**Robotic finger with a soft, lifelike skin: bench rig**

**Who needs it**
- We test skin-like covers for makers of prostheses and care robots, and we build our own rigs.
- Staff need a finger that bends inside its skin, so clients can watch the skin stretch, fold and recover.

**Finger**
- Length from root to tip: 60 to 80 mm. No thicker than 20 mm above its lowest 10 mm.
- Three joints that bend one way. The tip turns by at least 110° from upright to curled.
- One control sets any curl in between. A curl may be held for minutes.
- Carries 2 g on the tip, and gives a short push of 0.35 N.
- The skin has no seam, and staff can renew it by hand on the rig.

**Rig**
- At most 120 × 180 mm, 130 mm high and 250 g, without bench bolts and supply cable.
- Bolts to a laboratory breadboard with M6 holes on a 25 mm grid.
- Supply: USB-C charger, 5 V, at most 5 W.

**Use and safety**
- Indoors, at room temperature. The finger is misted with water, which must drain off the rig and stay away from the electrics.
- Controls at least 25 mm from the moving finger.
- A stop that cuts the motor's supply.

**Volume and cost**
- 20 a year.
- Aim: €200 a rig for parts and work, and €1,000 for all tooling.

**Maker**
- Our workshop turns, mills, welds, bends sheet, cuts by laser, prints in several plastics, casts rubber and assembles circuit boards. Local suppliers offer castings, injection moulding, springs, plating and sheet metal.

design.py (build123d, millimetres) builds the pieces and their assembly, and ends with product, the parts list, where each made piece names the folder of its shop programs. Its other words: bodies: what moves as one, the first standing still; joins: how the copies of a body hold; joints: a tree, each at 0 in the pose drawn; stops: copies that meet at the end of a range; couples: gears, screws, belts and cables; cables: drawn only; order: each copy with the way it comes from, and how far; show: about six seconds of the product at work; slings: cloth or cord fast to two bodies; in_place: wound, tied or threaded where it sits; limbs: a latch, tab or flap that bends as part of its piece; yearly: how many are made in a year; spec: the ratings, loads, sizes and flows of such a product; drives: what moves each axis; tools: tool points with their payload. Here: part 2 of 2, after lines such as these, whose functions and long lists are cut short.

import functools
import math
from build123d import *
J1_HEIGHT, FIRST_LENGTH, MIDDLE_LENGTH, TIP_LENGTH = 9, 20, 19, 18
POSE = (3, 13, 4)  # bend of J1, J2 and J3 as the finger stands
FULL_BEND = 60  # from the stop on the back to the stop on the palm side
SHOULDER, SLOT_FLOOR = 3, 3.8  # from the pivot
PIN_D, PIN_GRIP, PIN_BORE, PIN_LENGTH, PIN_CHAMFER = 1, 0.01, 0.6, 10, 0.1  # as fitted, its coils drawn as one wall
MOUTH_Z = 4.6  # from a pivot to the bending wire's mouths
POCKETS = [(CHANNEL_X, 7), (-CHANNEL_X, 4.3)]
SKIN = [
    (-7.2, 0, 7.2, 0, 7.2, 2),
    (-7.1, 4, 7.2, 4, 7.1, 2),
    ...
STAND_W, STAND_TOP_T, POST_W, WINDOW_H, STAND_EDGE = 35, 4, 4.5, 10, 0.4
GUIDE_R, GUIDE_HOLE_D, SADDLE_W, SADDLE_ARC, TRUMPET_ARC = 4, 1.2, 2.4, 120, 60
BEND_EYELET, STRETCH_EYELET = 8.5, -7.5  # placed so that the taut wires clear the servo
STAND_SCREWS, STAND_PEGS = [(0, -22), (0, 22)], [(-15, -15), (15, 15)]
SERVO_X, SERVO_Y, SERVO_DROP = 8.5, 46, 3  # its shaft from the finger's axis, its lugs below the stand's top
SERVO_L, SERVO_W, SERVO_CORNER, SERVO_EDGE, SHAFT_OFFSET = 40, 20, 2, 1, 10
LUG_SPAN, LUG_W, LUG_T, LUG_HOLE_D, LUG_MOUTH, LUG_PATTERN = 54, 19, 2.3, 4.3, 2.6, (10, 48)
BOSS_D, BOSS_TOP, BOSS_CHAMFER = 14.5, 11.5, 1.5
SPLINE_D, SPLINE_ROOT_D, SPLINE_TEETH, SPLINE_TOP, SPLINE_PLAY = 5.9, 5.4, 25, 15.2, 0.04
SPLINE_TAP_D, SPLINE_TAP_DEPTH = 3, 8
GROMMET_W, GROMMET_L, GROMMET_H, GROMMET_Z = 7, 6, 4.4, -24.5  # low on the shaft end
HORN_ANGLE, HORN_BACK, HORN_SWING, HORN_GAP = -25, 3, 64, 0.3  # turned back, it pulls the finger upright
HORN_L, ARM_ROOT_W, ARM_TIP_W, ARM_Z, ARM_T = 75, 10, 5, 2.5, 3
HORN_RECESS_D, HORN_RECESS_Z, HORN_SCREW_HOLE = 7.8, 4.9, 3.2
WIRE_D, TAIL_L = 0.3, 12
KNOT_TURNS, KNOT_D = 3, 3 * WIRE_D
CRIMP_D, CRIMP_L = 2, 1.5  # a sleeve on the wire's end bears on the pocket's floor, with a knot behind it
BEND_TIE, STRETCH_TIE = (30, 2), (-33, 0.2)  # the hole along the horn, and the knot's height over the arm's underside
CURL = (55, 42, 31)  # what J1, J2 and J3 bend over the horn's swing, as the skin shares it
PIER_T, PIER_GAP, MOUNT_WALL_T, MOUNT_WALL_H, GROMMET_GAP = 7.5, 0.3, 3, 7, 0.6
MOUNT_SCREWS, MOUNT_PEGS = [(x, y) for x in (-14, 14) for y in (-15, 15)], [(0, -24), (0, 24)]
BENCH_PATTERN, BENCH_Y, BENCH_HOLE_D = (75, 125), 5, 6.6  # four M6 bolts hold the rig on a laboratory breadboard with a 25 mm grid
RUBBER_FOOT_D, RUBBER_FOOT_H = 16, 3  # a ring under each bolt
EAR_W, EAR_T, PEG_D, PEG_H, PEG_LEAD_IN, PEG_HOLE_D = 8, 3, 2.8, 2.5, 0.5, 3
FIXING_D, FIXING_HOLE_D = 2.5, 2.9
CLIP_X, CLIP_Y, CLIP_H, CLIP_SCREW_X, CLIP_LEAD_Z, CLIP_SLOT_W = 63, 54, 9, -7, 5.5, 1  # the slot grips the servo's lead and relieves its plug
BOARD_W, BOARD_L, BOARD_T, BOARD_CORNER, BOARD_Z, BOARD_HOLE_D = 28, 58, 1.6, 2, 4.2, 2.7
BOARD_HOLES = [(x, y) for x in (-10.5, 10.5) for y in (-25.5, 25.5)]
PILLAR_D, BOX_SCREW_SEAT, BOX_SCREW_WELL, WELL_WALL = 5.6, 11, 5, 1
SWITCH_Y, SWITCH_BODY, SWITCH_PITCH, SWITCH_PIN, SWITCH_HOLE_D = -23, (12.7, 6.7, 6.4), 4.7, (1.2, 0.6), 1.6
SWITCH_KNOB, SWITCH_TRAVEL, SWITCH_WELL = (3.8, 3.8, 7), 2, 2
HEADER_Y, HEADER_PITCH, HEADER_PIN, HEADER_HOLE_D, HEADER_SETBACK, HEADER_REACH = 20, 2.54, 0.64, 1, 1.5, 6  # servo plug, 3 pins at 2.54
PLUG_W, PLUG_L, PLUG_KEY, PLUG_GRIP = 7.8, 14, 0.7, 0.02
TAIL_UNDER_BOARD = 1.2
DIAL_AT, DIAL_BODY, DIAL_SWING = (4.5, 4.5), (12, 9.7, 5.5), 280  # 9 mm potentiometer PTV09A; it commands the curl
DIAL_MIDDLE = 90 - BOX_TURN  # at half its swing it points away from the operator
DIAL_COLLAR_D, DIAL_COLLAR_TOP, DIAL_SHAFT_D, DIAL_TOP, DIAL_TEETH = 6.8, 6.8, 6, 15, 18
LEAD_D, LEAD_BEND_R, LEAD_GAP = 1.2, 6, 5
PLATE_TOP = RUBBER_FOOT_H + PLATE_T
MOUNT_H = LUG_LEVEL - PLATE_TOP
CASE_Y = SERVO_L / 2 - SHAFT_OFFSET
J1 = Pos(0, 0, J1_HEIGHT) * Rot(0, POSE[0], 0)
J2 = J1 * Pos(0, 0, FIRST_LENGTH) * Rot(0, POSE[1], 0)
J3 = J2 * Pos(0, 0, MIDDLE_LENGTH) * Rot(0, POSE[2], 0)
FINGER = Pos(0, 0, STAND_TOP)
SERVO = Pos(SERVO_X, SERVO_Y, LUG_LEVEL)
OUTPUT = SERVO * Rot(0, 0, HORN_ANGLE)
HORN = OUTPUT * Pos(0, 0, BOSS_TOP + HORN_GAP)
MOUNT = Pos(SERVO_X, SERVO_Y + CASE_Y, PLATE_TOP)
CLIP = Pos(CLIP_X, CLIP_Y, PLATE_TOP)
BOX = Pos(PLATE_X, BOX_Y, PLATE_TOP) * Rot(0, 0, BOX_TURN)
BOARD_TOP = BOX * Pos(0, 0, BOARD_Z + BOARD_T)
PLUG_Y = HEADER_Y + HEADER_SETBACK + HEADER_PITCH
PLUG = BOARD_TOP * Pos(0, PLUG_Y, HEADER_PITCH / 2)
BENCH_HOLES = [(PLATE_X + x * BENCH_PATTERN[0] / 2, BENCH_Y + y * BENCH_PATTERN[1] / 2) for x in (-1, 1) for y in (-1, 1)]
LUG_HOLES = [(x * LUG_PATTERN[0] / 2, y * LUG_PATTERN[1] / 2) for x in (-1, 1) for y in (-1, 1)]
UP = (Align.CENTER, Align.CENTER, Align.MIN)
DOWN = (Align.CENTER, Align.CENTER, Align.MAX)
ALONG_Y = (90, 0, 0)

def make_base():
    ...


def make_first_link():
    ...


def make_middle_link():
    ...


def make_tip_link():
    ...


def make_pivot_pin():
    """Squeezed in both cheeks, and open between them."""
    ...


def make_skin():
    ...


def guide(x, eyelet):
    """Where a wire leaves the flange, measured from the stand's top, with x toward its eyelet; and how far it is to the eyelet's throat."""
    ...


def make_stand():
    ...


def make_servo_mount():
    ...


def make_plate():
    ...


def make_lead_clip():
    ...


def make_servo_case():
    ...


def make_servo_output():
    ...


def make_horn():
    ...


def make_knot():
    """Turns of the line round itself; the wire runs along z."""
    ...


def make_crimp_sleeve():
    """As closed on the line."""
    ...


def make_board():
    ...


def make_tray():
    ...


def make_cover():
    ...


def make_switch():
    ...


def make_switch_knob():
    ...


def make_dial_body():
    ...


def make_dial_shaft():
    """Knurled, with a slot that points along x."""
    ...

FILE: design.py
def make_header():
    with BuildPart() as header:
        with Locations((0, HEADER_SETBACK, 0)):
            Box(3 * HEADER_PITCH, HEADER_PITCH, HEADER_PITCH, align=(Align.CENTER, Align.MIN, Align.MIN))
        with Locations((0, 0, (HEADER_PITCH + HEADER_PIN) / 2)), GridLocations(HEADER_PITCH, 0, 3, 1):
            Box(HEADER_PIN, HEADER_PIN, (HEADER_PITCH + HEADER_PIN) / 2 + BOARD_T + TAIL_UNDER_BOARD, align=DOWN)
            Box(HEADER_PIN, HEADER_SETBACK + HEADER_PITCH + HEADER_REACH, HEADER_PIN, align=(Align.CENTER, Align.MIN, Align.MAX))
    return header.part


def make_plug():
    along = (Align.CENTER, Align.MIN, Align.CENTER)
    with BuildPart() as plug:
        Box(PLUG_W, PLUG_L, HEADER_PITCH, align=along)
        with Locations((-HEADER_PITCH, 0, (HEADER_PITCH + PLUG_KEY) / 2)):
            Box(PLUG_KEY, PLUG_L, PLUG_KEY, align=along)
        with GridLocations(HEADER_PITCH, 0, 3, 1):
            Box(HEADER_PIN - PLUG_GRIP, HEADER_REACH + 1, HEADER_PIN - PLUG_GRIP, align=along, mode=Mode.SUBTRACT)
    return plug.part


# ---------------------------------------------------------------- screws and feet


def screw(d, length, head_d, head_h, key, crown):
    with BuildPart() as part:
        Cylinder(head_d / 2, head_h, align=UP)
        chamfer(part.edges().group_by(Axis.Z)[-1], crown)
        Cylinder(d / 2, length, align=DOWN)
        chamfer(part.edges().group_by(Axis.Z)[0], 0.12 * d)
        with BuildSketch(Plane.XY.offset(head_h)):
            RegularPolygon(key / 2, 6, major_radius=False)
        extrude(amount=-0.55 * head_h, mode=Mode.SUBTRACT)
    return part.part


def make_fixing_screw():
    return screw(FIXING_D, 8, 4.5, 2.5, 2, 0.25)  # ISO 4762


def make_cover_screw():
    return screw(FIXING_D, 16, 4.5, 2.5, 2, 0.25)  # ISO 4762


def tapping_screw(d, length, head_d, head_h):
    point = 0.8 * d
    with BuildPart() as part:
        with BuildSketch(Plane.XZ):
            Polygon((0, -length), (d / 10, -length), (d / 2, point - length), (d / 2, 0), (head_d / 2, 0), (head_d / 2, head_h), (0, head_h), align=None)
        revolve(axis=Axis.Z)
        fillet(part.edges().group_by(Axis.Z)[-1], head_h / 2)
        with Locations((0, 0, head_h)), PolarLocations(0, 2, 0, 180):
            Box(d, d / 4, head_h / 2, align=DOWN, mode=Mode.SUBTRACT)
    return part.part


def make_lug_screw():
    return tapping_screw(2.9, 13, 5.5, 2.4)  # pan head


def make_finger_screw():
    return tapping_screw(2.2, 9.5, 4.2, 1.8)  # pan head


def make_horn_screw():
    return screw(SPLINE_TAP_D, 8, 5.7, 1.65, 2, 1.2)  # ISO 7380, with a nylon locking patch


def make_foot():
    with BuildPart() as foot:
        Cylinder(RUBBER_FOOT_D / 2, RUBBER_FOOT_H, align=DOWN)
        Hole(BENCH_HOLE_D / 2)
    return foot.part


# ---------------------------------------------------------------- assembly

KNOB = BOARD_TOP * Pos(SWITCH_TRAVEL, SWITCH_Y, SWITCH_BODY[2] - SWITCH_WELL)
DIAL = BOARD_TOP * Pos(*DIAL_AT)


def knot_on_horn(tie):
    """A knot lies against the front edge of the arm, beside the hole that its loop runs through."""
    hole, height = tie
    edge = (ARM_ROOT_W + (ARM_TIP_W - ARM_ROOT_W) * (abs(hole) - KNOT_D / 2) / (HORN_L / 2 - ARM_TIP_W / 2)) / 2
    return HORN * Pos(hole, -edge, ARM_Z + height) * Rot(*ALONG_Y)


if __name__ == "__main__":
    pivot_pin, knot, crimp_sleeve, foot = make_pivot_pin(), make_knot(), make_crimp_sleeve(), make_foot()
    fixing_screw, cover_screw, lug_screw = make_fixing_screw(), make_cover_screw(), make_lug_screw()
    assembly = Compound(children=[
        Pos(0, 0, RUBBER_FOOT_H) * make_plate(),  # Plate-1
        *[Pos(x, y, RUBBER_FOOT_H) * foot for x, y in BENCH_HOLES],  # Foot
        Pos(0, 0, PLATE_TOP) * make_stand(),  # Stand-1
        FINGER * make_base(),  # Base-1
        FINGER * J1 * make_first_link(),  # First link-1
        FINGER * J2 * make_middle_link(),  # Middle link-1
        FINGER * J3 * make_tip_link(),  # Tip link-1
        *[FINGER * joint * Pos(0, PIN_LENGTH / 2, 0) * Rot(*ALONG_Y) * pivot_pin for joint in (J1, J2, J3)],  # Pivot pin
        FINGER * make_skin(),  # Skin-1
        *[FINGER * J3 * Pos(x, 0, z) * crimp_sleeve for x, z in POCKETS],  # Crimp sleeve
        *[FINGER * J3 * Pos(x, 0, z + CRIMP_L) * knot for x, z in POCKETS],  # Knot
        *[knot_on_horn(tie) * knot for tie in (BEND_TIE, STRETCH_TIE)],  # Knot
        MOUNT * make_servo_mount(),  # Servo mount-1
        SERVO * make_servo_case(),  # Servo case-1
        OUTPUT * make_servo_output(),  # Servo output-1
        HORN * make_horn(),  # Horn-1
        HORN * Pos(0, 0, HORN_RECESS_Z) * make_horn_screw(),  # Horn screw-1
        *[SERVO * Pos(x, CASE_Y + y, LUG_T) * lug_screw for x, y in LUG_HOLES],  # Lug screw
        *[Pos(x, y, PLATE_TOP + EAR_T) * fixing_screw for x, y in STAND_SCREWS],  # Fixing screw
        *[MOUNT * Pos(x, y, EAR_T) * fixing_screw for x, y in MOUNT_SCREWS],  # Fixing screw
        CLIP * Pos(CLIP_SCREW_X, 0, EAR_T) * fixing_screw,  # Fixing screw-7
        FINGER * Pos(0, 0, -STAND_TOP_T) * Rot(180, 0, 0) * make_finger_screw(),  # Finger screw-1
        CLIP * make_lead_clip(),  # Lead clip-1
        BOX * make_tray(),  # Tray-1
        BOX * Pos(0, 0, BOARD_Z) * make_board(),  # Board-1
        BOARD_TOP * Pos(0, SWITCH_Y, 0) * make_switch(),  # Stop switch-1
        KNOB * make_switch_knob(),  # Switch knob-1
        DIAL * make_dial_body(),  # Dial body-1
        DIAL * Pos(0, 0, DIAL_COLLAR_TOP) * Rot(0, 0, DIAL_MIDDLE + DIAL_SWING / 2) * make_dial_shaft(),  # Dial shaft-1
        BOARD_TOP * Pos(0, HEADER_Y, 0) * make_header(),  # Header-1
        BOX * make_cover(),  # Cover-1
        *[BOX * Pos(x, y, BOX_SCREW_SEAT) * cover_screw for x, y in BOARD_HOLES],  # Cover screw
        PLUG * make_plug(),  # Servo plug-1
    ])


def spot(place, x=0, y=0, z=0):
    return [round(v, 2) for v in (place * Pos(x, y, z)).position]


def way(place, x=0, y=0, z=0):
    return [round(v, 3) for v in ((place * Pos(x, y, z)).position - place.position).normalized()]


def on(body, place, point, direction):
    return [body, spot(place, *point), way(place, *direction)]


def wire(pocket, mouth, eyelet):
    """From the knot in the tip down one side of the pivots, round its saddle and into its eyelet. In a link with a tongue, the channel's mouth lies that far from the pivot."""
    (x, end), down = pocket, (0, 0, -1)
    place, throat = guide(x, eyelet)
    return [
        on("tip", FINGER * J3, (x, 0, end + CRIMP_L + KNOT_D), down),
        on("tip", FINGER * J3, (x, 0, mouth), down),
        on("middle", FINGER * J2, (x, 0, MIDDLE_LENGTH - SLOT_FLOOR - 1), down),
        on("middle", FINGER * J2, (x, 0, SLOT_FLOOR + 1), down),
        on("first", FINGER * J1, (x, 0, FIRST_LENGTH - mouth), down),
        on("first", FINGER * J1, (x, 0, SLOT_FLOOR + 1), down),
        on("frame", FINGER, (x, 0, J1_HEIGHT - mouth), down),
        on("frame", FINGER * place, (0, 0, 0), down),
        on("frame", FINGER * place, (GUIDE_R, 0, -GUIDE_R), (1, 0, 0)),
        on("frame", FINGER * place, (throat, 0, -GUIDE_R), (1, 0, 0)),
    ]


def loop(tie):
    """The line's turn through a hole of the horn and round the arm's front edge, back to its knot."""
    knot = (HORN.inverse() * knot_on_horn(tie)).position
    front = knot.Y - WIRE_D
    return [
        on("horn", HORN, (knot.X, front, knot.Z), (0, 0, -1)),
        on("horn", HORN, (knot.X, front / 2, ARM_Z - 2 * WIRE_D), (0, 1, 0)),
        on("horn", HORN, (knot.X, 0, ARM_Z + ARM_T / 2), (0, 0, 1)),
        on("horn", HORN, (knot.X, front / 2, ARM_Z + ARM_T + 2 * WIRE_D), (0, -1, 0)),
        on("horn", HORN, (knot.X, front, knot.Z + KNOT_D / 3), (0, 0, -1)),
    ]


def to_knot(tie, direction):
    return ["horn", spot(knot_on_horn(tie), z=KNOT_D / 3), list(direction)]


def tail(tie, leaves, ends):
    """The loose end of a wire, which curves from one direction to the other."""
    start = to_knot(tie, leaves)
    return [start, ["horn", spot(Pos(Vector(start[1]) + (Vector(leaves) + Vector(ends)).normalized() * TAIL_L)), list(ends)]]


def lead(k):
    """One wire of the servo's flat lead: out of the grommet, round the left and the back of the mount, off to the right, outside the bench bolt, through the clip and forward to its plug."""
    left, end = -SERVO_W / 2 - LEAD_GAP, SERVO_L / 2 + PIER_GAP + PIER_T + LEAD_GAP
    high, low, right = MOUNT_H + GROMMET_Z - k * LEAD_D, CLIP_LEAD_Z - k * LEAD_D, CLIP_X + EAR_W / 2 - SERVO_X
    return [
        on("frame", MOUNT, (k * LEAD_D, -SERVO_L / 2 - GROMMET_L, MOUNT_H + GROMMET_Z), (0, -1, 0)),
        on("frame", MOUNT, (left / 2, -end, high), (-1, 0, 0)),
        on("frame", MOUNT, (left, LEAD_BEND_R - end, high), (0, 1, 0)),
        on("frame", MOUNT, (left, end - LEAD_BEND_R, high), (0, 1, 0)),
        on("frame", MOUNT, (left + LEAD_BEND_R, end, high), (1, 0, -0.1)),
        on("frame", MOUNT, (right - 2 * LEAD_BEND_R, end, low), (1, 0, 0)),
        on("frame", MOUNT, (right, end - 2 * LEAD_BEND_R, low), (0, -1, 0)),
        *[on("frame", CLIP, (0, y, low), (0, -1, 0)) for y in (EAR_W / 2, -EAR_W / 2)],
        on("frame", BOX, (k * HEADER_PITCH - LEAD_BEND_R, PLUG_Y + PLUG_L + LEAD_BEND_R, low), (1, 0, 0)),
        on("frame", PLUG, (k * HEADER_PITCH, PLUG_L, 0), (0, -1, 0)),
    ]


def copies(name, first, last):
    return [f"{name}-{k}" for k in range(first, last + 1)]


def put(names, direction=(0, 0, 1), travel=20):
    return {"put": names if isinstance(names, list) else [names], "from": list(direction), "travel": travel}


LINKS = ("Base", "First link", "Middle link", "Tip link")
SKIN_FINISH, BONE_FINISH, LINE_FINISH = "#d8c6ab plastic", "#e9e0d0 plastic", "#e4e2ea plastic"
SERVO_NAME = "standard hobby servo 40 x 20 x 36, 4.8 to 6 V 1 A, 0.35 N m, with gears, potentiometer and driver"
SPLINE_THREAD = {"male": False, "d": SPLINE_TAP_D, "pitch": 0.5, "from": [0, 0, SPLINE_TOP], "to": [0, 0, SPLINE_TOP - SPLINE_TAP_DEPTH]}
SWITCH_NAME = "slide switch SS-12D10, 3 A"
DIAL_NAME = "potentiometer PTV09A, 10 k linear, knurled shaft"
BENDING_SAG = [on("frame", FINGER, (8.1, 18.7, -2.1), (-0.25, 0.35, 0.9)), on("frame", FINGER, (7, 21, 5.8), (0.35, 0.3, 0.9)), on("horn", FINGER, (15.5, 24, 11), (0.9, 0.3, 0.3))]
STRETCHING_WAY = (-0.32, 0.87, 0.37)  # taut from the eyelet to the horn
SKIN_REACH = 2 * SKIN[-1][1]
SKIN_ROOT_TOP, SKIN_UPPER_FOOT = spot(J1, z=FIRST_LENGTH / 2)[2], spot(J2, z=MIDDLE_LENGTH / 2)[2]

product = {
    "name": "Robotic finger with living skin, built with a silicone stand-in",
    "yearly": 20,
    "pieces": {
        "Base": {"folder": "base", "material": "resin", "finish": BONE_FINISH},
        "First link": {"folder": "first_link", "material": "resin", "finish": BONE_FINISH},
        "Middle link": {"folder": "middle_link", "material": "resin", "finish": BONE_FINISH},
        "Tip link": {"folder": "tip_link", "material": "resin", "finish": BONE_FINISH},
        "Skin": {"folder": "skin", "material": "silicone", "finish": SKIN_FINISH},
        "Stand": {"folder": "stand", "material": "resin", "finish": "clear"},
        "Servo mount": {"folder": "servo_mount", "material": "resin", "finish": "black plastic"},
        "Lead clip": {"folder": "lead_clip", "material": "resin", "finish": "black plastic"},
        "Plate": {"folder": "plate", "material": "acrylic", "finish": "clear"},
        "Tray": {"folder": "tray", "material": "resin", "finish": "black plastic"},
        "Cover": {"folder": "cover", "material": "resin", "finish": "black plastic"},
        "Board": {"folder": "board", "material": "FR4", "finish": "green"},
        "Pivot pin": {"bought": "coiled spring pin ISO 8750, 1 x 10", "material": "stainless steel 304", "finish": "stainless steel"},
        "Crimp sleeve": {"bought": "crimp sleeve 2 x 1.5 for line of 0.3", "material": "stainless steel 304", "finish": "stainless steel"},
        "Knot": {"bought": "nylon fishing line 0.3, knotted", "material": "PA6", "finish": LINE_FINISH},
        "Servo case": {"bought": SERVO_NAME, "finish": "black plastic", "grams": 36},
        "Servo output": {"bought": SERVO_NAME, "finish": "black plastic", "grams": 2, "threads": [SPLINE_THREAD]},
        "Horn": {"bought": "two-armed servo horn 75 mm, 25 teeth", "material": "PA6-GF30", "finish": "black plastic", "grams": 2.7},
        "Stop switch": {"bought": SWITCH_NAME, "finish": "steel", "grams": 1.2},
        "Switch knob": {"bought": SWITCH_NAME, "finish": "red plastic", "grams": 0.1},
        "Dial body": {"bought": DIAL_NAME, "finish": "steel", "grams": 1.6},
        "Dial shaft": {"bought": DIAL_NAME, "finish": "light grey plastic", "grams": 0.3},
        "Header": {"bought": "pin header 1 x 3, 2.54 mm, right angle, 3 A", "finish": "black plastic", "grams": 0.2},
        "Servo plug": {"bought": "keyed servo plug 1 x 3, 2.54 mm, 3 A", "finish": "black plastic", "grams": 0.5},
        "Horn screw": {"bought": "ISO7380 M3x8", "material": "stainless steel 304", "finish": "blackened steel"},
        "Lug screw": {"bought": "TAPPING 2.9x13", "material": "stainless steel 304", "finish": "blackened steel"},
        "Finger screw": {"bought": "TAPPING 2.2x9.5", "material": "stainless steel 304"},
        "Fixing screw": {"bought": "ISO4762 M2.5x8", "material": "stainless steel 304"},
        "Cover screw": {"bought": "ISO4762 M2.5x16", "material": "stainless steel 304"},
        "Foot": {"bought": "self-adhesive rubber ring foot 16 x 6.6 x 3", "material": "rubber", "finish": "black rubber"},
    },
    "bodies": {
        "frame": ["Plate-1"],
        "first": ["First link-1", "Pivot pin-1", "Skin-1"],
        "middle": ["Middle link-1", "Pivot pin-2", "Pivot pin-3"],
        "tip": ["Tip link-1", "Crimp sleeve-1", "Crimp sleeve-2", "Knot-1", "Knot-2"],
        "horn": ["Servo output-1", "Horn-1", "Horn screw-1", "Knot-3", "Knot-4"],
        "knob": ["Switch knob-1"],
        "dial": ["Dial shaft-1"],
    },
    "joins": [
        ["Pivot pin-1", "First link-1", "press"],
        ["Pivot pin-2", "Middle link-1", "press"],
        ["Pivot pin-3", "Middle link-1", "press"],
        ["Skin-1", "First link-1", "press"],  # the sleeve is stretched over the link, and grips it all round
        *[[foot_copy, "Plate-1", "glue"] for foot_copy in copies("Foot", 1, 4)],
        ["Stop switch-1", "Board-1", "solder"],
        ["Dial body-1", "Board-1", "solder"],
        ["Header-1", "Board-1", "solder"],
        ["Servo plug-1", "Header-1", "press"],  # its spring contacts grip the pins, and it pulls off by hand
    ],
    "joints": [
        # The servo could turn through 180 degrees; the controller keeps it to the stroke of the wires.
        {"name": "servo", "type": "hinge", "on": "frame", "moves": "horn", "at": spot(SERVO, z=BOSS_TOP), "axis": [0, 0, 1], "range": [-HORN_BACK, HORN_SWING]},
        *[
            {"name": name, "type": "hinge", "on": lower, "moves": upper, "at": spot(FINGER * joint), "axis": [0, 1, 0], "range": [-bend, FULL_BEND - bend]}
            for name, lower, upper, joint, bend in zip(("J1", "J2", "J3"), ("frame", "first", "middle"), ("first", "middle", "tip"), (J1, J2, J3), POSE)
        ],
        {"name": "stop", "type": "slide", "on": "frame", "moves": "knob", "at": spot(KNOB), "axis": way(KNOB, x=-1), "range": [0, 2 * SWITCH_TRAVEL]},
        {"name": "dial", "type": "hinge", "on": "frame", "moves": "dial", "at": spot(DIAL, z=DIAL_COLLAR_TOP), "axis": [0, 0, -1], "range": [0, DIAL_SWING]},
    ],
    "stops": [
        {"joint": name, "at": end, "between": [f"{upper}-1", f"{lower}-1"]}
        for name, lower, upper, bend in zip(("J1", "J2", "J3"), LINKS, LINKS[1:], POSE) for end in (-bend, FULL_BEND - bend)
    ],
    # The ratios hold for the full curl. The first 23 degrees of the horn draw the arch out of the bending wire, and skin, friction and load share the bend among the joints
    "couples": [
        {"follows": name, "drive": "servo", "ratio": bend / HORN_SWING, "cable": True}
        for name, bend in (*zip(("J1", "J2", "J3"), CURL), *zip(("skin root", "upper skin"), CURL))
    ],
    # The skin is one piece that bends with every joint. Seen from the first link, its root turns about J1 and its upper length about J2.
    "limbs": [
        {"name": "skin root", "of": "Skin-1", "box": [[-SKIN_REACH, -SKIN_REACH, -1], [SKIN_REACH, SKIN_REACH, SKIN_ROOT_TOP]],
         "at": spot(FINGER * J1), "axis": [0, -1, 0], "range": [-POSE[0], FULL_BEND - POSE[0]]},
        {"name": "upper skin", "of": "Skin-1", "box": [[-SKIN_REACH, -SKIN_REACH, SKIN_UPPER_FOOT], [SKIN_REACH] * 3],
         "at": spot(FINGER * J2), "axis": [0, 1, 0], "range": [-POSE[1], FULL_BEND - POSE[1]]},
    ],
    # Over each hinge it is fast to both links, stretches on the back and folds on the palm side; it stops no joint
    "slings": [["skin root", "frame", "first"], ["Skin-1", "first", "middle"], ["upper skin", "middle", "tip"]],
    "drives": [{"joint": "servo", "by": ["Servo case-1", "Servo output-1"], "rated": 0.12, "peak": 0.35, "speed": 180, "brake": False}],
    "tools": [{"on": "Tip link-1", "at": spot(FINGER * J3, z=TIP_LENGTH), "payload_kg": 0.002}],
    # Supply: one rail of 5 V from a USB-C charger of 3 A to socket J1 of the board, then a 1.1 A resettable fuse against shorts, and the 3 A stop switch.
    # Behind the switch: a 3 A diode against reversed voltage, 100 uF and 100 nF, the dial, the set button, the lamp and the ATtiny85. The switch cuts the servo's supply.
    # Servo: 1 A stalled, by the red and brown wires of its lead from keyed plug J2 (3 A), and back through a shunt of 0.1 ohm. The yellow wire carries pulses of 1 to 2 ms at 50 Hz.
    # The chip ramps the servo to where the dial stands, between two limits that the button stores. The free curl takes 0.3 A, and the rated torque 0.45 A.
    # It lets the servo go after 5 s over 0.5 A, or after 0.3 s over 0.75 A, which is near a stall. Both trips scatter by 9% with the chip's reference.
    # The servo's motor driver and its potentiometer, the only encoder, are inside its case. There is no brake, no fan and no sensor in the finger.
    "cables": [
        {"d": WIRE_D, "finish": LINE_FINISH, "through": [*wire(POCKETS[0], MOUTH_Z, BEND_EYELET), *BENDING_SAG, to_knot(BEND_TIE, (1, 0.35, 0.08))]},
        {"d": WIRE_D, "finish": LINE_FINISH, "through": [*wire(POCKETS[1], 0, STRETCH_EYELET), on("frame", FINGER, (-8.4, 18, -4.2), STRETCHING_WAY), to_knot(STRETCH_TIE, STRETCHING_WAY)]},
        *[{"d": WIRE_D, "finish": LINE_FINISH, "through": loop(tie)} for tie in (BEND_TIE, STRETCH_TIE)],
        {"d": WIRE_D, "finish": LINE_FINISH, "through": tail(BEND_TIE, (0.2, -0.1, 1), (0.2, -0.1, 1))},
        {"d": WIRE_D, "finish": LINE_FINISH, "through": tail(STRETCH_TIE, (-1, -0.1, -0.15), (-1, -0.1, 0.25))},
        *[{"d": LEAD_D, "finish": f"{colour} plastic", "through": lead(k)} for k, colour in ((-1, "yellow"), (0, "red"), (1, "brown"))],
    ],
    "order": [
        {"put": ["Plate-1"]},
        put(copies("Foot", 1, 4), (0, 0, -1), 5),
        put("Stand-1"),
        put("Servo mount-1"),
        put("Lead clip-1"),
        put(copies("Fixing screw", 1, 7), travel=50),
        put("Tray-1"),
        {"group": "board", "steps": [{"put": ["Board-1"]}, put(["Stop switch-1", "Switch knob-1"]), put(["Dial body-1", "Dial shaft-1"]), put("Header-1")]},
        put("@board"),
        put("Cover-1"),
        put(copies("Cover screw", 1, 4)),
        put(["Servo case-1", "Servo output-1"], (-1, 0, 0), 40),
        put(copies("Lug screw", 1, 4)),
        put("Servo plug-1", way(PLUG, y=1), 10),
        {"group": "finger", "steps": [
            {"put": ["Base-1"]},
            put("First link-1", way(J1, z=1), 12),
            put("Pivot pin-1", (0, -1, 0), 12),
            put("Middle link-1", way(J2, z=1), 12),
            put("Pivot pin-2", (0, -1, 0), 12),
            put("Tip link-1", way(J3, z=1), 12),
            put("Pivot pin-3", (0, -1, 0), 12),
            put("Crimp sleeve-1", way(J3, x=1), 8),  # each wire is threaded from its pocket, with the sleeve on its end
            put("Crimp sleeve-2", way(J3, x=-1), 8),
            {"put": ["Knot-1", "Knot-2"], "in_place": "tied"},
            put("Skin-1", way(J2, z=1), 75),  # rolled on, and its eight holes stretched over the anchors' heads
        ]},
        put("@finger"),  # its wires go down through the seat and out through the eyelets
        put("Finger screw-1", (0, 0, -1), 55),
        put("Horn-1", travel=10),
        put("Horn screw-1", travel=10),
        {"put": ["Knot-3", "Knot-4"], "in_place": "tied"},
    ],
    "show": [
        {"move": {"dial": DIAL_SWING, "servo": HORN_SWING}, "seconds": 2},
        {"move": {"dial": 0, "servo": -HORN_BACK}, "seconds": 1.5},
        {"move": {"dial": DIAL_SWING, "servo": HORN_SWING}, "seconds": 1.5},
        {"move": {"dial": 0, "servo": 0}, "seconds": 1.2},
    ],
    # The rig stands on its feet, and is bolted down through them for work against a load; pivots and flange bear about 3 N on the fingertip.
    # The work at J1 is 13 N mm for the skin and 17 N mm for a short push of 0.35 N with the fingertip.
    # The loads are those of a stalled servo: 25 N at the horn, and 17 N of that at the finger, on arms of up to 5.7 mm.
    "spec": {
        "grams": 175, "volts": 5, "watts": 5,
        "work": [{"drive": "servo", "by": "motor", "out": "J1", "travel": 55, "newtons": 30, "rated": 120}],
        "loads": [{"joint": "servo", "newton_metres": 0.35}, *({"joint": name, "newton_metres": 0.1} for name in ("J1", "J2", "J3"))],
    },
}
